Subject: Remote-controlled water rescue boat

Hello,

We rent rescue equipment to beach lifeguards, harbour crews and event organisers. We now want a remote-controlled water rescue boat. Someone throws it in, steers it to a swimmer in trouble, and sees and speaks to them. The swimmer holds on until help comes or we haul the boat back on a line. Crews change every week, and the boats get dropped, dragged over quay edges and put away wet.

It should cover 300 m in a minute and last 30 minutes of a typical rescue, at a mean of 700 W. Please keep to 44.4 V: our chargers give 50.4 V at 10 A through M12 L-coded leads, and we want to charge without opening the boat.

Four people must be able to hang on at once, each bearing down with 10 kg. It must stay afloat with its hull flooded, and come upright by itself. Every handhold and the towing point must take 700 N; our lines end in hooks 10 mm thick. It is thrown from quays up to 8 m high, into sea water, and must be sealed to IP67. No finger may reach the turning drive, and the drive must stop if the radio link is lost.

One boat may weigh 20 kg at most and must fit a locker of 1.6 x 0.6 x 0.55 m with everything mounted. Our depot must be able to change the battery or any electronic unit with hand tools, without cutting or gluing.

We expect to take 200 a year at about 6,500 euros each. We know you as a small builder of marine equipment, with no laminating shop and about 20,000 euros to spend on tools for this job.

Regards,
Fleet manager

## Design

## What the brief comes down to

- **Energy:** 700 W x 0.5 h = 350 Wh.
- **Lift:** 4 x 10 kg = 40 kg above the boat's own weight.
- **Speed:** 300 m in 60 s is 5 m/s.
- **Fall:** I assume that the boat stops within 80 mm. Then 8 m / 0.08 m gives 100 g, or 17 kN on a 17 kg boat. Over some 0.3 m² of bottom that is a mean of 55 kPa, with higher local peaks.
- **Pull:** 700 N at any handle and at the tow eye.

## Four choices that set the layout

| Question | Chosen | Rejected | Why |
|---|---|---|---|
| Drive | waterjet on the transom | ducted propeller under the keel | it would meet the quay edge first |
| Lift | solid foam float over a hard hull | inflated tube of the same 54 L in two chambers | one cut leaves 27 L, below the 40 needed |
| Hull | 3 mm formed ASA on a cut frame | bare ASA shell; glass laminate | without frames its 162 mm from keel to chine would need about 7 mm for the 15 MPa reached below; laminating isn't available here |
| Handles | sewn to girths round the float | pads bonded to the deck | a pull would peel the pads, and the float would need its own fastening |

The price and the tool budget decide the hull. One plug forms the shell, and the frame is laser-cut flat, so no part of the frame needs a tool.

## A thin bottom meant to survive the quay

For a clamped strip, stress is p·b²/(2t²). From the stringer at 49 mm off the keel to the chine at 162 mm, an open panel would see 0.055 x 113² / 18 = 39 MPa at the mean pressure alone, and ASA yields near 40. A bilge stringer at 90 to 93 mm cuts that panel's widest span to 69 mm and the stress to about 15 MPa. Bow stringers, a keelson under the battery and a doubler under the motor support the rest.

## Lift that a knife can't let out

The float is a soft 7 mm skin poured full of rigid foam: 1,718 g at 32 kg/m³ is 54 L. The hull floats the boat itself, so this volume carries the swimmers. With the hull flooded it still carries the boat. Battery and motor lie low and the lift lies high and round, which should turn the boat upright.

## Getting 700 N from a hand into the hull

Each handle leg is stitched through the cover to a webbing girth rated at 9 kN. The girth's end loops pass through 4 mm slots in deck, flange and an aluminium rail. A 7 mm bolt rope then lies in the loops. With the webbing round it, it is 10 mm thick and can't pull back through. The 721 mm rail spreads the load along the flange. With the drawstring untied, drawing both ropes frees the float.

## Water, thrust and fingers

The motor turns the impeller directly: 1.4 N·m at 14,000 rpm is 2.05 kW. The blades meet the water at a pitch of 30 mm, so 233 rev/s x 30 mm = 7 m/s. Through the annulus of 1,700 mm² that is nearly 12 L/s; I count on 11. The 32 mm outlet makes a jet of 13.7 m/s, which at 5 m/s leaves 11 x (13.7 - 5) = 96 N before losses.

The intake grate has 6 mm slots. From astern, the impeller lies over 110 mm inside the straight nozzle, and about 100 at full helm, behind five stator vanes. That is too near for an open nozzle: ISO 13857 asks at least 120 mm behind a round opening of 30 to 40 mm. Two bars of 2.4 mm therefore part the nozzle's outlet into gaps under 10 mm, for which 80 mm is enough. They cover 142 mm² of the jet. At a drag coefficient of 1 that costs some 13 of the 96 N, and the way left open is 6% narrower than the jet, so the speed must be tested with them.

At full helm the nozzle's edge swings away from the stator. If the stator ended 4 mm aft of the pivot, a gap of about 12 mm would open some 80 mm from the blades, where a slot of that width asks 100. It ends 9 mm aft, which leaves 7 mm, for which 20 is enough. When the nozzle gives by 4°, the gap opens to just over 8 mm; that asks 80, and the blades lie some 85 away.

Pressure on the impeller gives about 0.15 MPa x 1,960 mm² = 300 N of thrust. Two 608 bearings take it in a stainless carrier, behind two lip seals with grease between them and a weep hole. Printed faces aren't accurate enough to align a shaft, so carrier and pump housing are set in epoxy on one mandrel.

## Steering without a rudder

The nozzle swings 30° each way. A 24 mm servo horn drives its 42 mm arm: 24 sin 61° = 42 sin 30° = 21 mm. I estimate 2.9 N·m on the nozzle at full helm. That is 80 N in the rod and about 1 N·m at the servo, whose need peaks at an estimated 1.2 over the swing, against 1.45 rated.

## Pieces, materials, processes

| Pieces | Material | Process | What it asks of the shape |
|---|---|---|---|
| Hull | ASA, 3 mm | formed over a plug, routed | draft, rounded corners |
| Deck, hatch, stringers, bulkheads, shelves | ASA | laser | flat; frame slotted together |
| Duct, stator, nozzle, motor bridge | PA12 | nylon powder printing | no draft; seats reamed or set in epoxy |
| Carrier, shaft, wear ring | 316 | turning | seats cut in one chucking where they must align |
| Impeller | 316 | investment casting, then machining | 1.5 mm cast edges, milled to 0.4 |
| Motor mount, cooling jacket | 6061 | turning, anodised | round, with drilled ports |
| Float skin; core | foam; polyurethane | moulded; poured | 2° of draft |
| Cover | coated polyester | cut flat, sewn | 10 mm seam allowance |

The float skin, the grips, the hatch gasket and the impeller wax also need tools. At 200 a year, printing avoids tooling for the pump's curved passages.

## Bought parts, leads and hoses

The battery is 44.4 V and 10 Ah, or 444 Wh. It feeds a 100 A fuse, a safety switch and a water-cooled 200 A controller; flat out, 2.2 kW draws 50 A. Fuse, switch and controller sit on the port shelf. Control case, radios and video transmitter sit to starboard. The charge socket and the power button are on the transom. Camera and megaphone ride on the float.

The jet feeds cooling water through motor jacket and controller, and draws bilge water out through a bailer. That also draws air, so the hull breathes through a membrane vent raised 68 mm above the hatch.

## Building it, and opening it again

Frame and duct go into the open hull, then pump, motor, steering and deck. Electronics and battery go in last, through the 700 x 210 mm hatch. For service, untie the drawstring, draw the bolt ropes, raise the float, undo four plugs and take out 20 hatch screws.

Two small units would have to be cut out if they were glued in. The leak probe hangs on the starboard stringer by one M3 screw, which an angled key reaches once the control case is out. The antenna in the float is propped from below by a threaded post, which unscrews from a holder glued into the foam.

## Check against the brief

The model still lacks the thicker corners of the motor bridge and the duct's web, and the throttle cut on a lost link.

| Target | Verdict |
|---|---|
| 300 m in a minute | to be tested with the nozzle's bars; 96 N ideal thrust at that speed without them, about 83 N with them |
| 30 min at 700 W, 44.4 V | met with a new pack: 350 of 444 Wh; it has to be changed before it falls below 79% of its capacity |
| Charger lead, hull closed | met: M12 L socket, 16 A |
| See and speak to the swimmer | to be tested at 300 m |
| 40 kg of swimmers | met on volume: 54 L of foam; heel with all four on one side to be tested |
| Afloat when flooded | met: 54 L against 17 kg |
| Self-righting | to be tested |
| 700 N, handles | webbing met; seams and flange to be tested |
| 700 N, tow eye | eye met at 140 kg for a pull straight astern; a line from a high quay pulls across its level ring, which that rating doesn't cover, so the eye has to be worked out for it; transom to be tested |
| 10 mm hook | eye met: 20 mm; hooking on, 14 mm above the pump, to be tested |
| 8 m fall | missed: in a dead-flat landing, corners of the motor bridge and of the duct's web may yield. The peak, which exceeds the mean of 100 g, has to be measured in flat drops from 8 m and the corners thickened until they hold it; the drop test must look there, and the rest of the boat is to be tested too |
| IP67 | to be tested |
| No finger on the drive | grate met: 6 mm slots; from astern met on distance: about 100 mm behind the bars, where 80 is asked, and some 85 behind the gap to the stator, where at most 80 is; reach to be tested at full helm |
| Stop on lost link | not in the model yet: the control board has to be set to cut the throttle after 0.5 s without a signal, which is 2.5 m at 5 m/s, and then tested |
| 20 kg | estimated 15 to 17 kg, to be weighed |
| Locker | met: about 1.42 x 0.50 x 0.45 m |
| Dragged over quay edges, put away wet with sea water | not shown: wear of the 3 mm bottom, which has no rubbing strips, and corrosion of the aluminium jacket and rails have to be tested before release |
| Depot service | met: battery and screwed units come out with hand tools, the leak probe by its screw and the antenna in the float by its post; the two radios change with their case, and the whip antenna with its pressed-in socket |
| 6,500 euros, 20,000 for tools | not costed; parts and tools have to be priced before release; formed hull, cut frame and printed pump serve them |

I accept these weak spots:

- Flat out, the pack lasts only 12 minutes.
- The hull vent should stay dry to about 50 kg of load, not beyond.
- The plastic nozzle and its mounts give by an estimated 4° at full thrust.
- Twenty hatch screws make service slow.

design.py (build123d, millimetres) builds the pieces and their assembly, and ends with product, the parts list, where each made piece names the folder of its shop programs. Its other words: bodies: what moves as one, the first standing still; joins: how the copies of a body hold; joints: a tree, each at 0 in the pose drawn; holds_by: the pair that keeps a setting, or hand, or load; stops: copies that meet at the end of a range; loops: pins that close a linkage; cables: drawn only; order: each copy with the way it comes from, and how far; show: about six seconds of the product at work; tube: a soft hose that may be pinched shut; bends: pressed aside as the other moves; yearly: how many are made in a year; spec: the ratings, loads, sizes and flows of such a product; drives: what moves each axis; balances: it walks, flies, swims or balances. Part 1 of 5:

FILE: design.py
import functools
import math

from build123d import *

# Frame: x to port, y aft from the bow tip, z up from the keel.

# ---- Body
DECK_Z = 130  # top of the deck, and the seam of the cover
SKIN = 3  # wall of hull and deck
CLOTH = 1
DECK_INSET, DECK_FORE, DECK_AFT, DECK_CORNER_X = 4, 15, 1296, 187
# station, half-width at the seam, half-width of the float, height of the crown, fullness (200 is an ellipse)
COVER_ROWS = ((2, 6, 6, 134, 200), (5, 13, 13, 140, 200), (12, 23, 23, 146, 200), (30, 41, 40, 160, 200), (60, 64, 61, 178, 200), (110, 95, 90, 204, 205), (200, 127, 119, 245, 210),
              (300, 149, 139, 281, 220), (420, 171, 158, 309, 220), (530, 188, 173, 323, 215), (650, 199, 182, 331, 215), (800, 205, 187, 335, 215), (950, 206, 190, 340, 220), (1100, 207, 191, 344, 230),
              (1200, 207, 187, 346, 235), (1262, 207, 182, 346, 240), (1282, 206, 179, 343, 240), (1294, 202, 173, 336, 240), (1299, 195, 165, 327, 240))
HEM = 3  # cloth that is trimmed off past the seam
FLARE = 20  # height over which the cover spreads from the float to the deck's edge


def row_at(rows, share):
    """The row at a share of the way through a table, on curves that pass through its rows and never overshoot them."""
    steps = [math.hypot(b[0] - a[0], max(abs(v - u) for u, v in zip(a[1:], b[1:]))) for a, b in zip(rows, rows[1:])]
    rates = [[(v - u) / h for u, v in zip(a, b)] for a, b, h in zip(rows, rows[1:], steps)]
    slopes = [rates[0], *([2 * p * q / (p + q) if p * q > 0 else 0 for p, q in zip(a, b)] for a, b in zip(rates, rates[1:])), rates[-1]]
    s, k = share * sum(steps), 0
    while k < len(steps) - 1 and s > steps[k]:
        s, k = s - steps[k], k + 1
    t, h = s / steps[k], steps[k]
    return [(1 + 2 * t) * (1 - t) ** 2 * a + t * (1 - t) ** 2 * h * p + t * t * (3 - 2 * t) * b + t * t * (t - 1) * h * q for a, b, p, q in zip(rows[k], rows[k + 1], slopes[k], slopes[k + 1])]


def arch(row, t):
    """A point of the cover's inside: t runs from -1 at the starboard seam over the crown to 1 at the port seam."""
    y, edge, half, crown, full = row
    angle = math.pi / 2 * t * (1.45 - 0.45 * t * t)
    across, up = math.sin(angle), math.cos(angle)
    swell = (abs(across) ** (full / 100) + abs(up) ** (full / 100)) ** (-100 / full)
    rise = (crown - DECK_Z) * up * swell
    return Vector(across * swell * (half + (edge - half) * math.exp(-(rise / FLARE) ** 2)), y, DECK_Z + rise)


def offset_point(rows, shape, share, t, out):
    """A point of a lofted surface, moved outward along its normal."""
    at = lambda u, v: shape(row_at(rows, min(max(u, 0), 1)), min(max(v, -1), 1))
    normal = (at(share, t + 0.001) - at(share, t - 0.001)).cross(at(share + 0.001, t) - at(share - 0.001, t)).normalized()
    return at(share, t) + normal * out


@functools.cache
def dome(rows, shape, out=0.0, sections=56, points=24):
    """A solid lofted through arches, out thicker than their surface. It runs on past the height of the seam."""
    wires, way = [], math.copysign(1, rows[1][3] - DECK_Z)
    for k in range(sections + 1):
        share = k / sections
        line = [offset_point(rows, shape, share, 2 * i / points - 1, out) for i in range(points + 1)]
        if k in (0, sections):
            line = [Vector(p.X, row_at(rows, share)[0] + (out if k else -out), p.Z) for p in line]
        start, end = (Vector(p.X, p.Y, DECK_Z - HEM * way) for p in (line[0], line[-1]))
        wires.append(Wire([Edge.make_spline([start, *line[1:-1], end], parameters=list(range(points + 1))), Edge.make_line(end, start)]))
    return Solid.make_loft(wires)


# the bow bonnet, as COVER_ROWS; its third size is the depth of its gathers
BONNET_ROWS = ((2, 6, 0, 126, 220), (5, 13, 0, 123, 220), (12, 23, 0, 118, 210), (30, 41, 1, 105, 175), (60, 64, 2, 84, 150), (110, 95, 3, 55, 145), (200, 127, 4, 23, 158), (300, 149, 3, 8, 180), (420, 171, 1, 1, 198))
BONNET_END, GATHER_PITCH, FAN_END, FAN_FOLDS = 385, 47, 125, 4


def pouch(row, t):
    """A point of the bonnet's inside, with the gathers that its drawstring pulls: they fan out from the nose, and hang upright further aft."""
    y, edge, gather, keel, full = row
    p = arch((y, edge, edge, keel - HEM, full), -t) + (0, 0, HEM)
    upright = (1 + math.tanh((y - FAN_END) / 20)) / 2
    fold = upright * math.sin(2 * math.pi * (y + 9 * math.sin(y / 23)) / GATHER_PITCH) + 0.7 * (1 - upright) * math.sin(2 * math.pi * FAN_FOLDS * abs(t))
    return p + Vector(math.copysign(gather, p.X) * math.sin(math.pi * t) ** 2 * fold, 0, 0)


# station, half-width at the sheer, half-width and height of the chine, height of the keel's vee; inside the hull; under water
HULL_ROWS = ((22, 5, 3, 135, 132), (32, 16, 9, 126, 116), (50, 33, 19, 114, 98), (82, 56, 34, 101, 75), (140, 84, 56, 85, 46), (220, 109, 81, 72, 24), (310, 130, 105, 60, 11), (390, 145, 123, 53, 5),
             (470, 158, 137, 47, -15), (560, 168, 149, 44, -19), (700, 176, 159, 42, -20), (850, 178, 162, 42, -20), (1050, 178, 162, 42, -20), (1290, 178, 162, 42, -20))
HULL_TOP = 140  # the plug runs on above the flange
TRANSOM_Y, TRANSOM_R = 1280, 6
FLANGE_T = 2.8  # what forming leaves of the sheet
FLANGE_Z = DECK_Z - SKIN - FLANGE_T


def rib(row, t):
    """A point of the hull's inside: t runs from -1 at the port sheer under the keel to 1 at the starboard sheer, over seven spans: side, chine, bottom, keel, bottom, chine, side."""
    y, sheer, chine, chine_z, keel_z = row
    corners = [Vector(x, y, z) for x, z in ((sheer, HULL_TOP), (chine, chine_z), (0, keel_z), (-chine, chine_z), (-sheer, HULL_TOP))]
    span = min(int((t + 1) * 3.5), 6)
    f, (a, b, c) = (t + 1) * 3.5 - span, (corners + corners[:1])[span // 2:span // 2 + 3]
    near = lambda p, q: p + (q - p) * (0 if p.Z == HULL_TOP else 0.16 if p.X == 0 else 0.07 if q.X == 0 else 0.11)
    if span % 2:
        return near(b, a) * (1 - f) ** 2 + b * 2 * f * (1 - f) + near(b, c) * f * f
    return near(a, b) * (1 - f) + near(b, a) * f


@functools.cache
def hull_body(out):
    """The plug that the hull is formed over, out thicker, with its flat keel pad and its transom."""
    wires, sections = [], 44
    for k in range(sections + 1):
        line = [offset_point(HULL_ROWS, rib, k / sections, i / 7 - 1, out) for i in range(15)]
        if k in (0, sections):
            line = [Vector(p.X, row_at(HULL_ROWS, k / sections)[0] - out, p.Z) for p in line]
        wires.append(Wire([*(Edge.make_bezier(a, m * 2 - (a + b) / 2, b) for a, m, b in zip(line[::2], line[1::2], line[2::2])), Edge.make_line(line[-1], line[0])]))
    with BuildPart() as body:
        add(Solid.make_loft(wires))
        with Locations((0, 0, SKIN - out)):
            Box(500, TRANSOM_Y - SKIN + out, FLANGE_Z + (0 if out else 1), align=(Align.CENTER, Align.MIN, Align.MIN), mode=Mode.INTERSECT)
        stern = body.faces().sort_by(Axis.Y)[-1]
        fillet(stern.edges().sort_by(Axis.Z)[:-1], TRANSOM_R - SKIN + out)
    return body.part


def station(rows, y):
    """The share of the way through a table at which it reaches the station y."""
    low, high = 0, 1
    for _ in range(24):
        middle = (low + high) / 2
        low, high = (middle, high) if row_at(rows, middle)[0] < y else (low, middle)
    return low


def on_cover(y, t, lift=0.0):
    """A plane that lies lift above the cover at a station and a place round its arch; its x points round to port."""
    share = station(COVER_ROWS, y)
    here, above = (offset_point(COVER_ROWS, arch, share, t, CLOTH + lift + more) for more in (0, 1))
    return Plane(here, Vector(0, 1, 0).cross(above - here), above - here)


def deck_outline():
    """The edge of deck and hull flange, DECK_INSET inside the seam and further in at the bow."""
    seam = [offset_point(COVER_ROWS, arch, station(COVER_ROWS, y), 1, -DECK_INSET * (1 + 1.6 * math.exp(-y / 70))) for y in (14, 30, 60, 110, 160, 220, 300, 380, 460, 550, 650, 770, 900, 1050, 1180, 1250, 1280)]
    port = [(p.X, p.Y) for p in seam] + [(DECK_CORNER_X, DECK_AFT)]
    with BuildSketch() as outline:
        with BuildLine():
            Spline(*((-x, y) for x, y in port[-2::-1]), (0, DECK_FORE), *port[:-1])
            for hand in (1, -1):
                Bezier(*((hand * x, y) for x, y in (port[-2], (port[-2][0] - 1, DECK_AFT), port[-1])))
            Line(port[-1], (-DECK_CORNER_X, DECK_AFT))
        make_face()
    return outline.sketch


# ---- Webbing: strips, hot-cut and laid in rolls
WEBBING = 1.5


def lay(rows, hand=1, thick=WEBBING, start=Location()):
    """Follows a strip along X, in the middle of its thickness. A row is: flat run, skew of the roll that follows, its angle, its inner radius, the width there, and the turn of the cut edge after it.
    Gives for each row where its flat begins, half of the roll's cross line, and that line's places through the roll: as laid, and in the blank."""
    here, blank, steps = start, start, []
    for run, skew, angle, radius, width, turn in rows:
        begin, skew, middle = here, skew * hand, math.copysign(radius + thick / 2, angle)
        lean, parts, places = math.radians(skew), 2 + abs(int(angle)) // 25 if angle else 0, []
        for k in range(parts + 1):
            part = angle * k / max(parts, 1)
            arc = math.radians(part) * middle
            roll = Rot(0, 0, -skew) * Pos(0, arc * math.tan(lean), middle) * Rot(0, -part, 0) * Pos(0, 0, -middle) * Rot(0, 0, skew)
            places.append((here * Pos(run, 0, 0) * roll, blank * Pos(run + arc / math.cos(lean), 0, 0)))
        steps.append((begin, Vector(math.tan(lean), 1, 0) * width / 2, places))
        here, blank = (place * Rot(0, 0, turn * hand) for place in places[-1])
    return steps


def strip(back, front, hand=1, thick=WEBBING, full=None):
    """The solid of a strip whose two legs run back and on from the origin. Webbing of a full width keeps its section: it grows thicker where it is folded narrow."""
    rolls = []
    for rows, way in ((back, -1), (front, 1)):
        for _, half, places in lay(rows, hand, thick, Rot(0, 0, 90 - 90 * way))[::way]:
            deep = thick * full / (2 * half.Y) if full else thick
            rolls.append([[(place * Pos(half * (side * way) + (0, 0, up * deep / 2))).position for side, up in ((1, -1), (1, 1), (-1, 1), (-1, -1))] for place, _ in places[::way]])
    faces = [Face(Wire.make_polygon(end)) for end in (rolls[0][0], rolls[-1][-1])]
    for roll, after in zip(rolls, rolls[1:]):
        rails = [Edge.make_line(a, b) for a, b in zip(roll[-1], after[0])]
        faces += [Face.make_surface_from_curves(rails[i - 1], rails[i]) if full else Face(Wire.make_polygon([roll[-1][i - 1], roll[-1][i], after[0][i], after[0][i - 1]])) for i in range(4)]
    for roll in rolls[1:-1]:
        rails = [Edge.make_spline([line[i] for line in roll], parameters=list(range(len(roll)))) for i in range(4)]
        faces += [Face.make_surface_from_curves(rails[i - 1], rails[i]) for i in range(4)]
    return Solid(Shell(faces))


def mirrored(rows):
    return [(run, -skew, angle, radius, width, -turn) for run, skew, angle, radius, width, turn in rows]


def square_end(run, width):
    return [(run, 0, 0, 0, width, 0)]


def to_side(place, hand):
    """A place on the port side, or its twin to starboard."""
    if hand > 0:
        return place
    plane = Plane(place)
    return Plane(*(Vector(-v.X, v.Y, v.Z) for v in (plane.origin, plane.x_dir, plane.z_dir))).location


# A handle is one straight length of webbing, folded in four and stitched where the grip covers it; its creases are drawn as corners
HANDLE_W = 38
FOLDED = HANDLE_W / 4
# each handle: where the middle of its grip lies, how it is turned, its fore leg, its aft leg
HANDLES = [
    ((197, 497, 142), (-118, 32, -90.5),
     [(53, -1, -80, 10, FOLDED, -30), (20, 39, -20, 125, 24, -7), (5, 30, -56, 18, 34, -1), (4, 28, -73, 13, 38, -1), (20, -20, 65, 4, 38, -3),
      (15, -21, -8, 195, 38, -1), (4, -23, -3, 76, 38, -1), (4, -23, -26, 160, 38, 0), (5, -27, 0, 0, 38, 0)],
     [(50, -1, 25, 5, FOLDED, -10), (13, -46, -100, 8, 24, 35), (3, -11, -40, 10, 34, 2), (10, 12, -3, 13, 38, 3), (9, 31, 66, 4.5, 38, 7),
      (36, 43, -9, 27, 38, -1), (5, 39, -8, 170, 38, -1), (4, 39, -2, 16, 38, 0), (5, 36, -8, 145, 38, -1), (7, 39, 0, 0, 38, 0)]),
    ((218.5, 653, 149.5), (-173, 8, -84),
     [(54, 34, -63, 5, FOLDED, -20), (12, 45, -91, 8, 24, -6), (15, 8, 49, 11, 34, 2), (10, 29, -42, 14, 38, 2), (12, 9, 24, 6, 38, 1), (8, 2, -7, 155, 38, 0),
      (3, 3, 0, 0, 38, 0)],
     [(56, -45, -90, 4, FOLDED, 10), (8, -47, -65, 8, 24, 3), (19, -4, 34, 11, 34, 0), (6, 6, 22, 15, 38, 0), (6, -3, -6, 110, 38, 1), (7, -1, -7, 185, 38, 0),
      (4, -2, 0, 0, 38, 0)]),
    ((224, 868.5, 152), (153, 48, -65),
     [(59, 56, -24, 25, FOLDED, -55), (14, 45, -81, 8, 24, -19), (10, 4, 41, 11, 34, 1), (10, -10, -2, 31, 38, 2), (3, -8, -2, 45, 38, 2),
      (5, -5, -7, 195, 38, 0), (3, -5, 0, 0, 38, 0)],
     [(52, -19, -43, 6, FOLDED, 14), (17, -52, -52, 16, 24, 41), (3, -12, -38, 11, 34, 2), (16, 27, 56, 13, 38, 3), (13, 15, 2, 500, 38, 4),
      (6, 9, -7, 190, 38, 0), (5, 12, 0, 0, 38, 0)]),
    ((225.5, 1093, 147.5), (-184, 34, -83.5),
     [(51, 2, -18, 42, FOLDED, -20), (10, 14, -23, 95, 24, -21), (10, 16, -48, 15, 34, -2), (5, 19, -69, 13, 38, 0), (21, -30, 64, 4.5, 38, -2),
      (16, -40, -7, 105, 38, -1), (6, -36, -19, 175, 38, 0), (4, -35, 0, 0, 38, 0)],
     [(51, -2, -46, 5, FOLDED, -9), (20, -58, -29, 28, 24, 58), (14, -26, -52, 11, 34, 3), (3, -23, -35, 13, 38, 2), (18, 21, 47, 3.5, 38, 5),
      (11, 36, -5, 140, 38, 0), (5, 33, 4, 8, 38, 0), (3, 33, -17, 130, 38, 0), (8, 38, -12, 160, 38, 0), (6, 42, 0, 0, 38, 0)]),
]
FORE_BAND_AT = Location((0, 428, 311.9), (9, 0, 0))
FORE_BAND = [(3, 1, -5, 175, 38, 8), (3, 9, -30, 150, 38, 0), (4, 13, -7, 3.5, 38, -1), (3, 12, 0, 0, 38, 0)]
AFT_BAND_AT = Location((0, 1066, 344.9), (1.5, 0, 0))
AFT_BAND = [(2, 0, -3, 275, 38, 0), (3, 2, -9, 200, 38, -1), (3, 0, -30, 165, 38, 0), (3, 0, 0, 0, 38, 0)]
BLACK_W, WEAVE_ANGLE, WEAVE_RUN, BAR_R = 20, 35, 2, 1.5  # the black straps, and their way over and under an adjuster's bars
WEAVE_HALF = 2 * (BAR_R + WEBBING) * math.sin(math.radians(WEAVE_ANGLE)) + WEAVE_RUN * math.cos(math.radians(WEAVE_ANGLE))


def adjusted_leg(lead, run, skew, angle, radius, tail):
    """A strap's leg that goes through an adjuster, round a D-ring, and back on itself through the adjuster again."""
    weave = lambda start, way, outer, middle: [(start, 0, way * WEAVE_ANGLE, outer), (WEAVE_RUN, 0, -2 * way * WEAVE_ANGLE, middle), (WEAVE_RUN, 0, way * WEAVE_ANGLE, outer)]
    rows = [*weave(run, 1, BAR_R + WEBBING, BAR_R), (6, skew, angle, radius), (15, 0, 200, 2), (10.1, 0, -20, 4), (3, -skew, -angle, radius + WEBBING), *weave(6, -1, BAR_R, BAR_R + WEBBING)]
    return [*lead, *((*row, BLACK_W, 0) for row in rows), *square_end(tail, BLACK_W)]


FORE_LEAD, AFT_LEAD = [(19, 0, -15.5, 13, BLACK_W, 8)], [(19, 0, -15, 29, BLACK_W, 0), (2, 0, 8, 30, BLACK_W, 0), (11, 0, -14.5, 85, BLACK_W, -1)]
FORE_STRAP = adjusted_leg(FORE_LEAD, 20, 11, -14, 75, 20)
FAR_AFT_STRAP = adjusted_leg(AFT_LEAD, 4, 2, -13, 133, 30)  # the starboard leg, by which the megaphone is drawn tight
AFT_STRAP = [(19, 1, -15, 29, 20, -1), (11, 0, 4, 120, 20, -1), (4, 0, -15, 175, 20, 1), (3, -1, 8, 26, 20, 1), (30, 8, -29, 55, 20, 3), (12, 1, -21, 6, 20, 2),
             (38, 0, -190, 1.5, 20, 0), (13, 0, 0, 0, 20, 0)]
BOW_STRAP_AT = Location((0, 68, 184.3), (29, 0, 0))
BOW_STRAP = [(2, 0, -8, 67, 60, 0), (4, 0, 0, 0, 60, 0)]
SKIRT_AT = ((165, 386.5, 115), (108, 79.5, -17.5))
SKIRT = [(30, -6, -1, 385, 30, -8), (92, -13, -3, 28, 54, 6), (48, 28, 18, 7, 58, 2), (19, 0, -30, 9, 58, 0), (19, -28, 13, 2, 58, 2),
         (102, 28, 12, 29, 58, 0), (19, 0, -22, 11, 58, 0), (19, -28, 11, 10, 58, 1), (33, 28, 13, 3.5, 58, 0), (19, 0, -28, 6, 58, 0),
         (19, -28, 17, 2.5, 58, 2), (115, 28, 12, 22, 58, -1), (19, 0, -22, 11, 58, 0), (19, -28, 13, 19, 58, 2), (126, 28, 13, 3.5, 58, 1),
         (19, 0, -26, 8, 58, 0), (19, -28, 16, 4.5, 58, 0), (33, 28, 15, 3.5, 58, 1), (19, 0, -24, 10, 58, 0), (19, -28, 10, 6, 58, 1), (39, 0, 0, 0, 58, 0)]
BAND_LIFT = 3.7  # the black straps rise so far over the yellow bands where they pass through camera base and megaphone
RING_WIRE, RING_W, RING_SIDE = 3, 38, 6  # D-rings, on the middle of the wire
LOOP_RUN, LOOP_W, FOLD_R = 12, 34, 2
RING_LOOP = [(LOOP_RUN, 0, 188, RING_WIRE / 2, LOOP_W, 0), *square_end(20.5, LOOP_W)]
LACING_TAB = [(7, 0, 196, FOLD_R, 14, 0), *square_end(13, 18)]  # the cord gathers its fold
CROWN_STRAP_L, CROWN_STRAP_W, CROWN_STRAP_YS = 70, 32, (725, 1180)
# where the ring loops are sewn, and the tilt of their rings
SIDE_LOOPS = [(Location((115, 445, 273.5), (11, 44, 173)), {1: 12, -1: 12}), (Location((148, 1066, 286.5), (3, 50, 178)), {1: -143.5, -1: 11})]
BOW_LOOP_Y, BOW_RING_TILT, CROWN_LOOP_Y, CROWN_RING_TILT = 46, 15, 745, 8
TAB_YS, TAB_T = (107, 182, 262, 345), 0.82
LACING_D, LACING_CROWN_YS, KNOT_T = 3.5, (74, 108, 178, 248, 372), 0.23
SEAM_Y, SEAM_W = 885, 18
# The cover is sewn from four panels, each between two stations: the first seam lies under the fore band and the bow handles, the last along the edge of the stern
PANELS = {"Cover nose": (0, 428), "Cover": (428, SEAM_Y), "Cover tail": (SEAM_Y, 1290), "Cover stern": (1290, 1301)}
SEAM_ALLOWANCE = 10
SEAM_TAPE_AT = Location((0, SEAM_Y, 339.4), (1.5, 0, 0))
SEAM_TAPE = [(*row, SEAM_W, 0) for row in ((4, -14, -6.5, 175), (4, 1, -59.5, 175), (3, 2, -14.5, 219), (5, -2, 3.5, 127), (2, 1, 23, 42), (11, -3, -12, 21), (2, 0, 0, 0))]
EYELET_HOLE, EYELET_RIM, EYELET_GRIP, EYELET_PUNCH = 8, 14, 1, 8.1
BONNET_MESH = (64, 40)  # sections, and points in each
SKIRT_EYELETS = [(1, 43, 0), (5, 47, -4), (11, 30, -4), (14, 84, -4)]  # flat of the skirt, along it, across it
ROPE_D, ROPE_EYELETS = 7, [(454, 0.84), (735, 0.83)]
# A girth lies inside the cover under each leg of the handles. Its end loops pass down through slots in deck, flange and rail, where a bolt rope is threaded through them
GIRTHS = {"Bow girth": 445, "Second girth": 582, "Third girth": 724, "Fourth girth": 791, "Fifth girth": 940, "Stern girth": 1066}
GIRTH_OUT, GIRTH_SLOT, KNOT_D = 1.5, (44, 4), 13  # GIRTH_OUT: from the float's side to the middle of the slot
RAIL_W, RAIL_T, RAIL_PAST = 14, 3, 50  # a slotted metal rail under each flange takes the bolt rope's pull and spreads it along the hull
RAIL_Z = FLANGE_Z - RAIL_T
BOLT_ROPE_Z = RAIL_Z - WEBBING - ROPE_D / 2
PIPING_D, PIPING_YS = 4, (405, 460, 550, 650, 770, 900, 1050, 1215)
GRIP_D, GRIP_BORE, GRIP_L, GRIP_RIBS, GRIP_PITCH = 18, 10.5, 100, 14, 4
ANTENNA_Y, ANTENNA_RAKE, SOCKET_D, SOCKET_Z, CROWN_SLOPE, LEAD_X, LEAD_SLIT = 632, 17, 24, 331.2, 2.8, -6.5, 3.4
FLOAT_GAP, FLOAT_DRAFT, FLOAT_WALL, FLOAT_FORE, CORE_FROM, CORE_TO = 0.3, 2, 7, 5, 60, 1290
FLOAT_ROWS = tuple((y, half, half, crown, full) for y, _, half, crown, full in COVER_ROWS)
CORE_ROWS = tuple((y, half - FLOAT_WALL, half - FLOAT_WALL, crown - FLOAT_WALL, full) for y, _, half, crown, full in COVER_ROWS if 20 < y < 1295)
RECESS_PLAY, RECESS_H, CHIMNEY_D = 1, 15, 44
WELL_YS, WELL_TOP = (583, 700), 230  # the well over the hatch's sockets takes the hull's vent, the plugs and the slack of their leads, and drains on to the deck
WELL = ((42, DECK_Z), (42, WELL_TOP), (-63, WELL_TOP), (-88, WELL_TOP - 25), (-88, DECK_Z))
PUCK_AT, PUCK_D, PUCK_H = Pos(-30, 673, 285), 44, 14
# a post props the puck from below; it screws into a holder that is glued into the well's ceiling
HOLDER_AT, HOLDER_D, POST_D, POST_PITCH, POST_THREAD, POST_BORE, POST_HEX = Pos(PUCK_AT.position.X, PUCK_AT.position.Y, WELL_TOP), 52, 48, 1.5, 10, 34, 41
HOLDER_H = POST_THREAD + 2 * POST_PITCH

# every strip: back leg, front leg, hand, thickness
SIDES = {1: "port", -1: "starboard"}
STRIPS = {f"Skirt {side}": (square_end(1, SKIRT[0][4]), SKIRT, hand, CLOTH) for hand, side in SIDES.items()}
STRIPS |= {name: (mirrored(rows), rows, 1, WEBBING) for name, rows in (("Fore band", FORE_BAND), ("Aft band", AFT_BAND), ("Camera strap", FORE_STRAP), ("Bow strap", BOW_STRAP))}
STRIPS |= {"Megaphone strap": (mirrored(FAR_AFT_STRAP), AFT_STRAP, 1, WEBBING), "Seam tape": (mirrored(SEAM_TAPE), SEAM_TAPE, 1, CLOTH)}
STRIPS |= {"Ring loop": (square_end(LOOP_RUN, LOOP_W), RING_LOOP, 1, WEBBING), "Lacing tab": (square_end(8, 18), LACING_TAB, 1, WEBBING),
           "Crown strap": (square_end(CROWN_STRAP_L / 2, CROWN_STRAP_W), square_end(CROWN_STRAP_L / 2, CROWN_STRAP_W), 1, WEBBING)}
UP = (Align.CENTER, Align.CENTER, Align.MIN)
DOWN = (Align.CENTER, Align.CENTER, Align.MAX)


def half_section(*points):
    """A profile of (radius, z) points, to revolve about Z."""
    with BuildSketch(Plane.XZ) as profile:
        Polygon(*points, align=None)
    return profile.sketch


def facing(point, way):
    return Plane(point, z_dir=way).location


def skirt_spot(flat, along, across=0.0, hand=1):
    return lay(SKIRT, hand, CLOTH)[flat][0] * Pos(along, across * hand, 0)


def girth_foot(y, hand=1):
    """Where the bolt rope passes a station."""
    return Vector(hand * (row_at(COVER_ROWS, station(COVER_ROWS, y))[2] + GIRTH_OUT), y, BOLT_ROPE_Z)


def girth_loop(y, hand=1):
    """The two ends of a girth's loop."""
    return [girth_foot(y + end * HANDLE_W / 2, hand) for end in (-1, 1)]


def girth_slots():
    """In plan; their x runs along the deck's edge."""
    return [Pos((a.X + b.X) / 2, (a.Y + b.Y) / 2) * Rot(0, 0, math.degrees(math.atan2(b.Y - a.Y, b.X - a.X))) for hand in SIDES for a, b in (girth_loop(y, hand) for y in GIRTHS.values())]


def tab_places():
    return [to_side(on_cover(y, TAB_T, WEBBING / 2).location * Rot(0, 0, 180), hand) for hand in SIDES for y in TAB_YS]


def loop_places():
    """The ring loops, each with the tilt of its ring."""
    return [*((to_side(place, hand), tilts[hand]) for hand in SIDES for place, tilts in SIDE_LOOPS),
            (BOW_STRAP_AT * Pos(0, (BOW_LOOP_Y - BOW_STRAP_AT.position.Y) / math.cos(math.radians(BOW_STRAP_AT.orientation.X)), WEBBING) * Rot(0, 0, -90), BOW_RING_TILT),
            (on_cover(CROWN_STRAP_YS[0], 0, 1.45 * WEBBING).location * Pos(0, CROWN_LOOP_Y - CROWN_STRAP_YS[0], 0) * Rot(0, 0, 90), CROWN_RING_TILT)]


def rope_eyelet_places():
    """Flat on the cloth as it is lofted."""
    cloth = dome(COVER_ROWS, arch, CLOTH)
    spots = [cloth.find_intersection_points(Axis(near.origin + near.z_dir * 5, -near.z_dir))[0] for near in (on_cover(y, t) for y, t in ROPE_EYELETS)]
    return [to_side(facing(*spot), hand) for hand in SIDES for spot in spots]


def between_stations(start, end):
    return Pos(0, start, DECK_Z) * Box(500, end - start, 300, align=(Align.CENTER, Align.MIN, Align.MIN), mode=Mode.PRIVATE)


def make_cover_panel(name):  # coated polyester, cut flat and drawn as it lies on the float; the seam allowances are turned in and not drawn
    with BuildPart() as panel:
        add(dome(COVER_ROWS, arch, CLOTH))
        add(between_stations(*PANELS[name]), mode=Mode.INTERSECT)
        add(dome(COVER_ROWS, arch), mode=Mode.SUBTRACT)
        if name == "Cover":
            with Locations(*rope_eyelet_places()):
                Cylinder(EYELET_PUNCH / 2, 12, mode=Mode.SUBTRACT)
            with Locations((0, ANTENNA_Y, SOCKET_Z)):
                Cylinder(SOCKET_D / 2 + 0.25, 12, mode=Mode.SUBTRACT)
    return panel.part


def make_bonnet(hand):  # two flat halves, sewn together along the stem
    with BuildPart() as bonnet:
        add(dome(BONNET_ROWS, pouch, CLOTH, *BONNET_MESH))
        with Locations((hand * 125, BONNET_END, DECK_Z)):
            Box(250, 500, 200, align=(Align.CENTER, Align.MAX, Align.MAX), mode=Mode.INTERSECT)
        add(dome(BONNET_ROWS, pouch, 0.0, *BONNET_MESH), mode=Mode.SUBTRACT)
    return bonnet.part


def make_strip(name):
    with BuildPart() as piece:
        add(strip(*STRIPS[name]))
    return piece.part


def make_skirt(hand):
    with BuildPart() as skirt:
        add(strip(*STRIPS[f"Skirt {SIDES[hand]}"]))
        with Locations(*(skirt_spot(*spot, hand) for spot in SKIRT_EYELETS)):
            Cylinder(EYELET_PUNCH / 2, 4, mode=Mode.SUBTRACT)
    return skirt.part


def make_handle(number, hand):
    with BuildPart() as handle:
        add(strip(*HANDLES[number][2:], hand, full=HANDLE_W))
    return handle.part


def girth_section(y):
    _, _, half, crown, full = row_at(COVER_ROWS, station(COVER_ROWS, y))
    outer, inner = ([arch((y, half + GIRTH_OUT + WEBBING / 2 - under, half - under, crown - under, full), i / 12 - 1) for i in range(25)] for under in (0, WEBBING))
    tails = [Wire.make_polygon([a, (a.X, y, RAIL_Z - 1), (b.X, y, RAIL_Z - 1), b], close=False).edges() for a, b in ((outer[-1], inner[-1]), (inner[0], outer[0]))]
    return Wire([Edge.make_spline(outer, parameters=list(range(25))), *tails[0], Edge.make_spline(inner[::-1], parameters=list(range(25))), *tails[1]])


def make_girth(name):  # drawn into the float's skin, which keeps it taut; the sewn laps of its loops are drawn single
    y = GIRTHS[name]
    with BuildPart() as girth:
        add(Solid.make_loft([girth_section(y + k * HANDLE_W / 2) for k in (-1, 0, 1)]))
        with Locations(*(facing((a + b) / 2, b - a) for a, b in (girth_loop(y, hand) for hand in SIDES))):
            Cylinder(ROPE_D / 2 + WEBBING, HANDLE_W + 1)
            Cylinder(ROPE_D / 2, HANDLE_W + 1, mode=Mode.SUBTRACT)
    return girth.part


def make_girth_rail():  # as it lies to port; turned over, it serves to starboard
    start, end = min(GIRTHS.values()) - RAIL_PAST, max(GIRTHS.values()) + RAIL_PAST
    with BuildPart() as rail:
        with BuildSketch() as plan:
            with BuildLine():
                outer, inner = (Spline(*((girth_foot(y).X + way * RAIL_W / 2, y) for y in (start + (end - start) * k / 12 for k in range(13)))) for way in SIDES)
                Line(outer @ 0, inner @ 0)
                Line(outer @ 1, inner @ 1)
            make_face()
            fillet(plan.vertices(), 3)
            with Locations(*girth_slots()[:len(GIRTHS)]):
                SlotOverall(*GIRTH_SLOT, mode=Mode.SUBTRACT)
        extrude(amount=RAIL_T, dir=(0, 0, 1))
    return rail.part


def make_strap_adjuster():  # three bars; the lower layer of webbing runs along X, at z = 0
    inside, high, reach = BLACK_W + 1, BAR_R + 1.5 * WEBBING, WEAVE_HALF + 2
    with BuildPart() as adjuster:
        with BuildSketch(Plane.XZ):
            for end in SIDES:
                SlotCenterPoint((end * reach / 2, high / 2), (0, 0), 2 * BAR_R + 0.4)
            with Locations((0, high)):
                SlotCenterToCenter(2 * reach, 2 * BAR_R + 0.4)
        extrude(amount=inside / 2 + 2.5, both=True)
        Box(40, inside, 20, mode=Mode.SUBTRACT)
        with BuildSketch(Plane.XZ):
            Circle(BAR_R)
            with Locations((0, high)), GridLocations(WEAVE_HALF + reach, 0, 2, 1):
                SlotCenterToCenter(reach - WEAVE_HALF, 2 * BAR_R)
        extrude(amount=inside / 2, both=True)
    return adjuster.part


def adjuster_places():  # two on the camera's strap and one on the megaphone's
    def place(band, lead, rows, hand):
        return to_side(band * Pos(0, 0, BAND_LIFT) * lay(rows)[len(lead)][0] * Pos(rows[len(lead)][0] + WEAVE_HALF, 0, 0), hand)

    return [*(place(FORE_BAND_AT, FORE_LEAD, FORE_STRAP, hand) for hand in SIDES), place(AFT_BAND_AT, AFT_LEAD, FAR_AFT_STRAP, -1)]


def make_eyelet():  # as set, with its washer; the front of the cloth is z = 0
    hole, rim = EYELET_HOLE / 2, EYELET_RIM / 2
    with BuildPart() as eyelet:
        with BuildSketch(Plane.XZ):
            with BuildLine():
                Polyline((rim, 0), (hole + 0.25, 0), (hole + 0.25, -EYELET_GRIP), (rim, -EYELET_GRIP), (rim, -EYELET_GRIP - 0.3), (hole + 0.6, -EYELET_GRIP - 1), (hole, -EYELET_GRIP - 0.6), (hole, 0.4))
                ThreePointArc((hole, 0.4), ((hole + rim) / 2, 1.5), (rim, 0))
            make_face()
        revolve(axis=Axis.Z)
    return eyelet.part


def make_grip():
    with BuildPart() as grip:
        Cylinder(GRIP_D / 2, GRIP_L)
        fillet(grip.edges().filter_by(GeomType.CIRCLE), 1.2)
        with BuildSketch(Plane.XZ):
            with Locations((GRIP_D / 2 + 0.5, 0)), GridLocations(0, GRIP_PITCH, 1, GRIP_RIBS):
                Circle(1.2)
        revolve(axis=Axis.Z, mode=Mode.SUBTRACT)
        Cylinder(GRIP_BORE / 2, GRIP_L, mode=Mode.SUBTRACT)
    return grip.part


def make_d_ring():  # its bar lies along Y
    with BuildPart() as ring:
        with BuildLine() as wire:
            FilletPolyline((RING_SIDE, -RING_W / 2), (0, -RING_W / 2), (0, RING_W / 2), (RING_SIDE, RING_W / 2), radius=2.5)
            ThreePointArc((RING_SIDE, RING_W / 2), (RING_SIDE + RING_W / 2, 0), (RING_SIDE, -RING_W / 2))
        with BuildSketch(wire.wire() ^ 0):
            Circle(RING_WIRE / 2)
        sweep(path=wire.wire())
    return ring.part


def cord(points, d):
    """A round cord that runs through the points on pairs of tangent arcs."""
    chords = [b - a for a, b in zip(points, points[1:])]
    ways = [(u.normalized() * v.length + v.normalized() * u.length).normalized() for u, v in zip(chords[:1] + chords, chords + chords[-1:])]
    arcs = []
    for a, b, u, v in zip(points, points[1:], ways, ways[1:]):
        along, bent = (b - a).dot(u + v), 2 * (1 - u.dot(v))
        reach = (b - a).length ** 2 / (along + math.sqrt(along ** 2 + bent * (b - a).length ** 2))
        joint = (a + b + (u - v) * reach) / 2
        arcs += [Edge.make_tangent_arc(a, u, joint), Edge.make_tangent_arc(b, -v, joint).reversed()]
    return Solid.sweep(Face(Wire.make_circle(d / 2, Plane(points[0], z_dir=ways[0]))), Wire(arcs))


def make_lacing():
    """One shock cord: from the knot it is laced aft from side to side, over the crown, and forward again."""
    tabs, count, reach = tab_places(), len(TAB_YS), TAB_T - 0.25
    ring = [(0, 1), (1, -1), (2, 1), (3, -1), (3, 1), (2, -1), (1, 1), (0, -1)]

    def eye(k, hand, way):
        return [(tabs[k + count * (hand < 0)] * Pos(LACING_TAB[0][0] + up, -hand * way * along, FOLD_R + WEBBING / 2)).position for along, up in ((-11.5, 4), (-6, 0), (6, 0), (11.5, 4))]

    def crossing(a, b, hand, crown, over, ts):
        rise, bow = (b - a) / 2, (a + b) / 2 - crown
        return [on_cover(crown + rise * (s := -hand * t / TAB_T) + bow * s * s, t, LACING_D / 2 + over * math.exp(-(t / 0.27) ** 2)).origin for t in ts]

    ways, points = [1, 1, 1, 1, -1, -1, -1, -1], []
    spread = [reach * (1 - k / 6) for k in range(13)]
    ends = [[TAB_YS[k] - 7 * way, TAB_YS[k] + 7 * way] for (k, _), way in zip(ring, ways)]
    bow_pass = lambda ts: crossing(ends[-1][1], ends[0][0], -1, LACING_CROWN_YS[0], 2, ts)
    points += bow_pass([KNOT_T + 0.02, 0.36, 0.47, 0.58])
    for i, ((k, hand), way) in enumerate(zip(ring, ways)):
        points += eye(k, hand, way)
        if i < len(ring) - 1:
            points += crossing(ends[i][1], ends[i + 1][0], hand, LACING_CROWN_YS[min(i + 1, 7 - i)], (LACING_D + 0.4) * (i > 3) + 1.2 * (i in (0, 6)), [hand * t for t in spread[k == 0:13 - (i == 6)]])
    points += bow_pass([-0.58, -0.47, -0.36, -0.24, -0.12, 0, 0.1, KNOT_T - 0.02])
    knot = (points[0] + points[-1]) / 2 + (0.5, -1, 2)
    with BuildPart() as lacing:
        add(cord(points, LACING_D))
        with Locations(knot):
            Sphere(4.5)
        with Locations(facing(knot, (0.35, -0.7, -0.5))):
            Cylinder(LACING_D * 0.75, 16, align=UP)
    return lacing.part


def make_drawstring():
    """From under the forefoot over the bonnet, in and out through the eyelets, behind the grips, and round a cleat on each side."""
    smooth = [(y, edge, 0, keel, full) for y, edge, _, keel, full in BONNET_ROWS]
    under = [offset_point(smooth, pouch, station(smooth, y), t, ROPE_D / 2 + CLOTH + lift)
             for y, t, lift in ((150, 0, 0.3), (158, -0.12, 0.6), (185, -0.28, 2), (225, -0.43, 3.4), (275, -0.58, 3.4), (335, -0.73, 2), (368, -0.86, 2))]
    front, rear = (on_cover(y, t) for y, t in ROPE_EYELETS)
    side = [*under, on_cover(395, 1, 5.5).origin + (0, 0, -1), on_cover(430, 0.9, 5.5).origin, front.from_local_coords((1, -7, 4.5)), front.origin + front.z_dir * -0.5, front.from_local_coords((1, 7, -5.5)),
            *(on_cover(y, 0.9, -ROPE_D / 2 - 2).origin for y in (485, 530, 595, 660, 705)), rear.from_local_coords((1, -7, -5.5)), rear.origin + rear.z_dir * -0.5, rear.from_local_coords((0, 7, 4.5)),
            *(on_cover(y, t, ROPE_D / 2 + 0.6).origin for y, t in ((765, 0.835), (810, 0.84), (870, 0.87), (940, 0.9), (1020, 0.9), (1100, 0.9), (1170, 0.92), (1225, 0.96))),
            Vector(212, 1272, 128), Vector(206, 1295, 123), Vector(186, 1300, 118), Vector(CLEAT_X + 35, TRANSOM_Y + 15, 115)]
    waist = [(10, 8.4), (-10, 8.4), (-18.4, 0), (-10, -8.4), (10, -8.4), (18.4, 0), (10, 8.4), (-10, 8.4), (-18.4, 0)]
    side += [Vector(CLEAT_X + x, TRANSOM_Y + 14.2 - k * 1.3, CLEAT_Z + z) for k, (x, z) in enumerate(waist)]
    with BuildPart() as rope:
        add(cord([Vector(-p.X, p.Y, p.Z) for p in side[:0:-1]] + side, ROPE_D))
    return rope.part


def make_bolt_rope(hand):
    """Through the girths' loops under the rail, with a stopper knot at each end; drawn out, it frees the float."""
    ys = list(GIRTHS.values())
    knots = [girth_foot(y, hand) - (0, 0, (KNOT_D - ROPE_D) / 2 - WEBBING) for y in (ys[0] - HANDLE_W, ys[-1] + HANDLE_W)]
    with BuildPart() as rope:
        add(cord([knots[0], *(end for y in ys for end in girth_loop(y, hand)), knots[1]], ROPE_D))
        with Locations(*knots):
            Sphere(KNOT_D / 2)
    return rope.part


def make_piping(hand):
    """The welt in the seam between cover and skirt; its flange and the seam allowances are turned in and not drawn."""
    seam = [offset_point(COVER_ROWS, arch, station(COVER_ROWS, y), hand, CLOTH + PIPING_D / 2 - 0.5) for y in PIPING_YS]
    with BuildPart() as piping:
        add(cord([Vector(p.X, p.Y, DECK_Z + PIPING_D / 2 - 0.5) for p in seam], PIPING_D))
    return piping.part


def drafted_slab(start, end, z):
    """What lies between two stations above the height z; its ends lean in by the draft."""
    run = 250 * math.tan(math.radians(FLOAT_DRAFT))
    with BuildPart() as slab:
        with BuildSketch(Plane.YZ):
            Polygon((start, z), (end, z), (end - run, z + 250), (start + run, z + 250), align=None)
        extrude(amount=250, both=True)
    return slab.part


def float_room(z):
    with BuildPart() as room:
        add(dome(CORE_ROWS, arch, 0.0, 40))
        add(drafted_slab(CORE_FROM, CORE_TO, z), mode=Mode.INTERSECT)
    return room.part


def float_body():
    with BuildPart() as body:
        add(dome(FLOAT_ROWS, arch, -FLOAT_GAP))
        add(drafted_slab(FLOAT_FORE, DECK_AFT + 2, DECK_Z), mode=Mode.INTERSECT)
    return body.part


def make_float():  # the tough skin of the float, with a solid nose that stands out ahead of the deck
    with BuildPart() as skin:
        add(float_body())
        add(float_room(DECK_Z - 1), mode=Mode.SUBTRACT)
        with Locations((0, ANTENNA_Y, SOCKET_Z)):
            Hole(SOCKET_D / 2, 30)
    return skin.part


def make_float_core():  # rigid closed-cell foam, poured into the soft skin under a lid that forms recess and well: the float holds no air that a cut could let out
    with BuildPart() as core:
        add(float_room(DECK_Z))
        with BuildSketch(Plane.XY.offset(DECK_Z)):
            with Locations((0, HATCH_Y)):
                RectangleRounded(COAMING_W + 2 * RECESS_PLAY, COAMING_L + 2 * RECESS_PLAY, COAMING_R + RECESS_PLAY)  # keys the float on the coaming
        extrude(amount=RECESS_H, mode=Mode.SUBTRACT)
        with BuildSketch(Plane.XZ.offset(-WELL_YS[1])):
            Polygon(*WELL, align=None)
        extrude(amount=WELL_YS[1] - WELL_YS[0], mode=Mode.SUBTRACT)
        with Locations((0, ANTENNA_Y, WELL_TOP)):
            Cylinder(CHIMNEY_D / 2, SOCKET_Z - WELL_TOP, align=UP, mode=Mode.SUBTRACT)
        with Locations(PUCK_AT):
            Cylinder(PUCK_D / 2 + GLUE, PUCK_H, align=UP, mode=Mode.SUBTRACT)
            Cylinder(PUCK_D / 2 + GLUE, PUCK_AT.position.Z - WELL_TOP, align=DOWN, mode=Mode.SUBTRACT)
        with Locations(HOLDER_AT):
            Cylinder(HOLDER_D / 2 + GLUE, HOLDER_H, align=UP, mode=Mode.SUBTRACT)
    return core.part


def make_antenna_puck():
    with BuildPart() as puck:
        Cylinder(PUCK_D / 2, PUCK_H, align=UP)
        fillet(puck.edges().sort_by(Axis.Z)[-1], 3)
    return puck.part


def make_antenna_holder():  # the well's ceiling is z = 0
    return make_ring(POST_D, HOLDER_D, HOLDER_H)


def make_antenna_post():  # its flange seats on the holder at z = 0; the puck's leads and their plugs pass through it
    foot, tube, rise = POST_D / 2, PUCK_D / 2 - 0.5, PUCK_AT.position.Z - WELL_TOP
    with BuildPart() as post:
        revolve(half_section((0, -2), (foot + 1.5, -2), (foot + 1.5, 0), (foot, 0), (foot, POST_THREAD), (tube, POST_THREAD), (tube, rise), (0, rise)), Axis.Z)
        extrude(hexagon(POST_HEX, -2), -4)
        Hole(POST_BORE / 2)
    return post.part


WHIP_AT = Pos(2, 1, 4) * Rot(ANTENNA_RAKE, 0, 0)
LEAD_AT = Pos(LEAD_X, -9, 3) * Rot(32, 0, 0)
AIRWAY_AT, AIRWAY_D = Pos(LEAD_X, 9.5, -14), 7


def make_antenna_socket():  # its collar lies on the cover at z = 0
    with BuildPart() as socket:
        plug, barb_z = SOCKET_D / 2 + 0.2, -FLOAT_WALL - 2.3
        revolve(half_section((0, -23), (plug - 1.2, -23), (plug + 0.6, barb_z), (plug, barb_z), (plug, 1), (0, 1)), Axis.Z)
        collar = Rot(CROWN_SLOPE, 0, 0)
        revolve(collar * half_section((0, 0), (20, 0), (20, 1.2), (11, 4), (0, 4)), Axis.Z.located(collar))
        with Locations(WHIP_AT):
            Cylinder(3.55, 60, mode=Mode.SUBTRACT)  # the whip goes up through it with its lead on
        with Locations(LEAD_AT):
            Cylinder(2.3, 70, mode=Mode.SUBTRACT)
            Box(SOCKET_D, LEAD_SLIT, 70, align=(Align.MAX, Align.CENTER, Align.CENTER), mode=Mode.SUBTRACT)
        with Locations(AIRWAY_AT):
            Cylinder(AIRWAY_D / 2, 20, align=UP, mode=Mode.SUBTRACT)  # a flute in the plug's side feeds the hull's vent while the deck is awash
    return socket.part


def make_whip_antenna():
    with BuildPart() as whip:
        revolve(half_section((0, -12), (3.5, -12), (3.5, 4), (2.3, 9), (2.1, 30), (2.1, 43), (2.4, 44), (2.4, 47), (1.9, 48), (1.9, 80), (2.4, 81), (2.4, 87), (1.2, 89), (0, 89)), Axis.Z)
    return whip.part


# ---- Camera and megaphone
TILT_AT = Vector(0, 426, 328)
CAMERA_D, CAMERA_RISE, CAMERA_DIP = 34, 28, 4
TILT_STOP = 21  # each way from level: just short of where the camera's nose meets the base's toe, and its tail the cover
LUG_W, LUG_R, HEEL, FORK_FLOOR = 6, 6, 9, 6.3
CLAMP_X, CLAMP_SLIT = -23.5, 1.5
CAMERA_AT = Pos(TILT_AT) * Rot(CAMERA_DIP, 0, 0)
STRAP_SLOT = (BLACK_W + 1, 2.3)
RIB_R, RIB_BITE, RIB_PITCH = 1, 0.3, 10  # in the base's slot: the taut strap snakes past them, and so holds the camera's aim


def make_camera_base():  # about the tilt axis
    on_band = Pos(-TILT_AT) * FORE_BAND_AT
    with BuildPart() as base:
        with BuildSketch(Plane.XY.offset(-22)), Locations((0, 2)):
            RectangleRounded(36, 38, 4)
        extrude(amount=13)
        with BuildSketch(Plane.XY.offset(-18)), Locations((0, -30)):
            RectangleRounded(26, 38, 3)  # the toe
        extrude(amount=6)
        with BuildSketch(Plane.YZ):
            Polygon((-48, -13), (-39, -13), (-43, -7), (-47, -6), align=None)  # its upturned catch
            Polygon((-14, -10), (17, -10), (17, -7), (13, -FORK_FLOOR), (-11, -FORK_FLOOR), align=None)
        extrude(amount=9, both=True)
        with BuildSketch(Plane.YZ.offset(-LUG_W / 2 - 4)):
            Circle(6.5)
            Polygon((-13, -10), (15, -10), (15, -3), (12, -1), (-10, -1), (-13, -4), align=None)
        extrude(amount=LUG_W + 10)
        with Locations((LUG_W / 2, 0, -FORK_FLOOR)):
            Box(LUG_W + 0.6, 60, 20, align=(Align.MAX, Align.CENTER, Align.MIN), mode=Mode.SUBTRACT)
        with Locations(on_band * Pos(0, 0, WEBBING / 2 - FORE_BAND[0][3]) * Rot(90, 0, 0)):
            Cylinder(FORE_BAND[0][3], 160, mode=Mode.SUBTRACT)
        with Locations(on_band * Pos(0, 0, BAND_LIFT - 0.2)):
            Box(60, *STRAP_SLOT, mode=Mode.SUBTRACT)
        with Locations(*(on_band * Pos(k * RIB_PITCH, 0, BAND_LIFT + way * (WEBBING / 2 + RIB_R - RIB_BITE)) * Rot(90, 0, 0) for k, way in ((-1, 1), (0, -1), (1, 1)))):
            Cylinder(RIB_R, STRAP_SLOT[0])
        with Locations(Rot(0, 90, 0)):
            Cylinder(2.1, 40, mode=Mode.SUBTRACT)
            Cylinder(4.25, 20, align=DOWN, mode=Mode.SUBTRACT)  # the thumb screw's collar passes this cheek, and presses the lug on the other
            with Locations((0, 0, -LUG_W / 2 - 5)):
                Cylinder(8.5, 6, align=DOWN, mode=Mode.SUBTRACT)
            with Locations((0, 0, LUG_W / 2 + 1)):
                Cylinder(2.5, 20, align=UP, mode=Mode.SUBTRACT)
    return base.part

def make_camera_ring():  # about the tilt axis
    heel_z = (HEEL * math.sin(stop := math.radians(TILT_STOP)) - FORK_FLOOR) / math.cos(stop)
    with BuildPart() as ring:
        with BuildSketch(Plane.XZ), Locations((0, CAMERA_RISE)):
            Circle(CAMERA_D / 2 + 3)
        extrude(amount=9, both=True)
        fillet(ring.edges().filter_by(GeomType.CIRCLE), 1)
        with BuildSketch(Plane.YZ):
            Circle(LUG_R)
            Polygon((-HEEL, heel_z), (HEEL, heel_z), (7, 10), (-7, 10), align=None)
        extrude(amount=LUG_W / 2, both=True)
        with BuildSketch(Plane.XY.offset(CAMERA_RISE - 7.5)), Locations((CLAMP_X + 3, 0)):
            SlotCenterToCenter(6, 9)
        extrude(amount=12.5)
        with Locations(Pos(0, 0, CAMERA_RISE) * Rot(90, 0, 0)):
            Cylinder(CAMERA_D / 2, 30, mode=Mode.SUBTRACT)
        with Locations((CLAMP_X, 0, CAMERA_RISE)):
            Box(20, 30, CLAMP_SLIT, mode=Mode.SUBTRACT)
            Cylinder(1.7, 20, mode=Mode.SUBTRACT)
            Cylinder(2, 10, align=DOWN, mode=Mode.SUBTRACT)
        with Locations(Rot(0, 90, 0)):
            Cylinder(2.1, 20, mode=Mode.SUBTRACT)
    return ring.part


def make_camera():  # looks along -z, and its top is -y
    r = CAMERA_D / 2
    with BuildPart() as seam:  # of the top cover, which slants down the nose
        with Locations(Pos(0, -9, -27) * Rot(-20, 0, 0)):
            Box(CAMERA_D + 2, 0.6, 36)
        revolve(half_section((0, -50), (14, -50), (14, -46), (r - 0.5, -16), (r - 0.5, 0), (0, 0)), Axis.Z, mode=Mode.SUBTRACT)
    with BuildPart() as camera:
        revolve(half_section((0, -55), (9.5, -55), (10.5, -58), (13, -58), (14.5, -56), (14.5, -47), (14, -46.5), (14.5, -46), (r, -16), (r, 10), (r + 0.8, 11), (r + 0.8, 38), (r, 38.5), (r, 39.5), (r + 0.5, 40), (r, 47), (13, 52),
                             (4.5, 53), (4.5, 58), (3.2, 59), (3, 67), (0, 67)), Axis.Z)
        with Locations((0, 0, -58)), PolarLocations(13, 6):
            Box(6, 4, 3, mode=Mode.SUBTRACT)  # notches of the lens hood
        add(seam.part, mode=Mode.SUBTRACT)
    return camera.part


def make_camera_lens():
    with BuildPart() as lens:
        with BuildSketch(Plane.XZ):
            with BuildLine():
                Polyline((0, -57.5), (0, -55), (8.5, -55))
                RadiusArc((8.5, -55), (0, -57.5), 16)
            make_face()
        revolve(axis=Axis.Z)
    return lens.part


MEGAPHONE_D, MEGAPHONE_L, MEGAPHONE_RISE = 76, 42, 29
STUB_AT = Pos(-23, 2, MEGAPHONE_RISE + 24)


def make_megaphone():  # stands on z = 0, speaks toward -y
    axis = Pos(0, 0, MEGAPHONE_RISE) * Rot(90, 0, 0)
    with BuildPart() as drum:
        with Locations(axis):
            Cylinder(MEGAPHONE_D / 2, MEGAPHONE_L)
        fillet(drum.edges().filter_by(GeomType.CIRCLE), 2.5)
        with Locations(axis * Pos(0, 0, MEGAPHONE_L / 2)):
            Cylinder(MEGAPHONE_D / 2 - 4, 3, mode=Mode.SUBTRACT)  # the grille lies behind the rim
            for radius, count in ((5, 6), (10, 12), (15, 18), (20, 24), (25, 30)):
                with PolarLocations(radius, count):
                    Cylinder(1.2, 8, mode=Mode.SUBTRACT)
        Box(100, 100, 30, align=DOWN, mode=Mode.SUBTRACT)
        with Locations((0, 0, BAND_LIFT - WEBBING / 2 - 0.3)):
            Box(100, *STRAP_SLOT, mode=Mode.SUBTRACT)
        with Locations(STUB_AT):
            Cylinder(4.52, 20, align=UP, mode=Mode.SUBTRACT)
    return drum.part


def make_megaphone_aerial():
    with BuildPart() as aerial:
        revolve(half_section((0, 0), (4.5, 0), (4.5, 22), (3.8, 24), (3.4, 52), (2.2, 54), (0, 54)), Axis.Z)
    return aerial.part


# ---- Standard parts
COARSE = {3: 0.5, 4: 0.7, 5: 0.8, 8: 1.25}
CLEAR = {3: 3.4, 4: 4.5, 5: 5.5, 8: 9}  # holes that screws pass through
CAP_HEADS = {3: (5.5, 2.5), 4: (7, 3), 5: (8.5, 4)}  # across, key
BUTTON_HEADS = {3: (5.7, 1.65, 2), 4: (7.6, 2.2, 2.5)}  # across, high, key
SUNK_HEAD = 6.72  # M3
WASHERS = {3: (3.2, 7, 0.5), 4: (4.3, 9, 0.8), 5: (5.3, 10, 1), 8: (8.4, 16, 1.6)}
BEARING_OD, BEARING_W = 22, 7  # 608
BARB_THREAD, BARB_HEX, BARB_TAIL, HOSE_OD, HOSE_ID = 4.5, 4, 14, 7, 4
BILGE_OD, BILGE_ID, BILGE_BORE, BILGE_THREAD, BILGE_HEX, BAILER_THREAD, BAILER_THREAD_L = 9, 6, 4.5, 10, 5, 8, 8  # the bailer's hoses and their fittings
GLAND_D, GLAND_PITCH, VENT_THREAD, HULL_VENT_D = 12, 1.5, 10, 32


def hexagon(across_flats, z=0.0):
    with BuildSketch(Plane.XY.offset(z)) as outline:
        RegularPolygon(across_flats / 2, 6, major_radius=False)
    return outline.sketch


def shank(d, length):
    """The profile of a screw's shank, from its tip up."""
    return (0, -length), (d / 2 - 0.4, -length), (d / 2, 0.4 - length)


def make_cap_screw(d, length):
    head, key = CAP_HEADS[d]
    with BuildPart() as screw:
        revolve(half_section(*shank(d, length), (d / 2, 0), (head / 2, 0), (head / 2, 0.9 * d), (head / 2 - 0.1 * d, d), (0, d)), Axis.Z)
        extrude(hexagon(key, d), -0.55 * d, mode=Mode.SUBTRACT)
    return screw.part


def make_button_screw(d, length):
    head, high, key = BUTTON_HEADS[d]
    with BuildPart() as screw:
        revolve(half_section(*shank(d, length), (d / 2, 0), (head / 2, 0), (head / 2, 0.15 * high), (0.4 * head, 0.65 * high), (0.22 * head, high), (0, high)), Axis.Z)
        extrude(hexagon(key, high), -0.65 * high, mode=Mode.SUBTRACT)
    return screw.part


def make_sunk_screw(length):
    with BuildPart() as screw:
        revolve(half_section(*shank(3, length), (1.5, 1.5 - SUNK_HEAD / 2), (SUNK_HEAD / 2, 0), (0, 0)), Axis.Z)
        extrude(hexagon(2), -1.2, mode=Mode.SUBTRACT)
    return screw.part


def make_set_screw(d, length):
    with BuildPart() as screw:
        revolve(half_section(*shank(d, length), (d / 2, 0), (0, 0)), Axis.Z)
        extrude(hexagon(d / 2), -d / 2, mode=Mode.SUBTRACT)
    return screw.part


def make_thumb_screw():
    with BuildPart() as screw:
        revolve(half_section(*shank(4, 12), (2, 0), (4, 0), (4, 6), (7.6, 6), (8, 6.4), (8, 9.1), (7.6, 9.5), (0, 9.5)), Axis.Z)
        with Locations((0, 0, 7.75)), PolarLocations(8, 24):
            Box(0.6, 0.6, 3.5, rotation=(0, 0, 45), mode=Mode.SUBTRACT)
    return screw.part


def make_nut(d, across_flats, height):
    with BuildPart() as nut:
        extrude(hexagon(across_flats), height)
        Hole(d / 2)
    return nut.part


def make_ring(inside, outside, height, align=UP):
    """Washers, inserts and plain rings."""
    with BuildPart() as ring:
        Cylinder(outside / 2, height, align=align)
        Hole(inside / 2)
    return ring.part


def make_insert(d, length):
    return make_ring(d, d + 1, length, DOWN)


def make_dowel(d, length):
    with BuildPart() as pin:
        Cylinder(d / 2, length, align=UP)
        chamfer(pin.edges().filter_by(GeomType.CIRCLE), d / 10)
    return pin.part


def make_o_ring(bore, cord_d):
    with BuildPart() as ring:
        Torus((bore + cord_d) / 2, cord_d / 2)
    return ring.part


def make_bearing_outer():
    r = BEARING_OD / 2
    with BuildPart() as ring:
        revolve(half_section((6.3, 0.3), (9.5, 0.3), (9.5, 0), (r, 0), (r, BEARING_W), (9.5, BEARING_W), (9.5, BEARING_W - 0.3), (6.3, BEARING_W - 0.3)), Axis.Z)
    return ring.part


def make_circlip(groove, edge, thick):
    with BuildPart() as clip:
        with BuildSketch():
            Circle(max(groove, edge) / 2)
            Circle(min(groove, edge) / 2, mode=Mode.SUBTRACT)
            Rectangle(groove / 4.5, groove, align=(Align.CENTER, Align.MAX), mode=Mode.SUBTRACT)
        extrude(amount=thick)
    return clip.part


def make_shaft_seal():  # its open side up; the lip is drawn a little into the shaft
    r, outer = SEAL_D / 2, SEAL_OD / 2
    with BuildPart() as seal:
        revolve(half_section((r + 0.4, 0), (outer, 0), (outer, SEAL_W), (outer - 1.1, SEAL_W), (outer - 1.1, 1.5), (r + 1.6, 1.5), (r + 1.6, 5), (r + 0.6, 5), (r - 0.15, 4), (r + 0.4, 2.6)), Axis.Z)
    return seal.part


BUSH_BORE, BUSH_D, BUSH_L, BUSH_FLANGE, BUSH_FLANGE_T = 5, 7, 5, 11, 1


def make_pivot_bush():
    bore, outer, tip = BUSH_BORE / 2 + 0.01, BUSH_D / 2, BUSH_FLANGE_T - BUSH_L
    with BuildPart() as bush:
        revolve(half_section((bore, tip), (outer - 0.25, tip), (outer, tip + 0.5), (outer, 0), (BUSH_FLANGE / 2, 0), (BUSH_FLANGE / 2, BUSH_FLANGE_T), (bore, BUSH_FLANGE_T)), Axis.Z)
    return bush.part


def barb_tail(z, hose=HOSE_ID):
    """The profile of three barbs from z up, for a hose of that bore."""
    points = (2, 0), *((r, 2.9 + 3.7 * k) for k in range(3) for r in (2, 2.4)), (1.9, BARB_TAIL), (0, BARB_TAIL)
    return [(r * hose / HOSE_ID, z + up * hose / HOSE_ID) for r, up in points]


def make_hose_barb():
    with BuildPart() as barb:
        revolve(half_section((0, -BARB_THREAD), (2.5, -BARB_THREAD), (2.5, BARB_HEX), *barb_tail(BARB_HEX)), Axis.Z)
        extrude(hexagon(8), BARB_HEX)
        Hole(1.25)
    return barb.part


ELBOW_W, ELBOW_H, ELBOW_AXIS = 8, 9, 5


def make_hose_elbow():  # its tail points along x
    tail = Pos(0, 0, ELBOW_AXIS) * Rot(0, 90, 0)
    with BuildPart() as elbow:
        Box(ELBOW_W, ELBOW_W, ELBOW_H, align=UP)
        Cylinder(2.5, BARB_THREAD, align=DOWN)
        revolve(tail * half_section((0, ELBOW_W / 2), *barb_tail(ELBOW_W / 2)), Axis.Z.located(tail))
        with Locations((0, 0, ELBOW_AXIS + 1.5)):
            Hole(1.25, ELBOW_H + BARB_THREAD)
        with Locations(tail):
            Cylinder(1.2, ELBOW_W + BARB_TAIL, align=UP, mode=Mode.SUBTRACT)
    return elbow.part


def make_bailer_barb():
    with BuildPart() as barb:
        revolve(half_section((0, -BAILER_THREAD_L), (BAILER_THREAD / 2, -BAILER_THREAD_L), (BAILER_THREAD / 2, BILGE_HEX), *barb_tail(BILGE_HEX, BILGE_ID)), Axis.Z)
        extrude(hexagon(12), BILGE_HEX)
        Hole(BILGE_BORE / 2)
    return barb.part


THROUGH_THREAD = 12


def make_through_hull(d, across_flats, head, hose, bore):  # a barb at each end
    with BuildPart() as fitting:
        revolve(half_section(*((r, -z) for r, z in barb_tail(THROUGH_THREAD, hose)[::-1]), (d / 2, -THROUGH_THREAD), (d / 2, head), *barb_tail(head, hose)), Axis.Z)
        extrude(hexagon(across_flats), head)
        Hole(bore / 2)
    return fitting.part
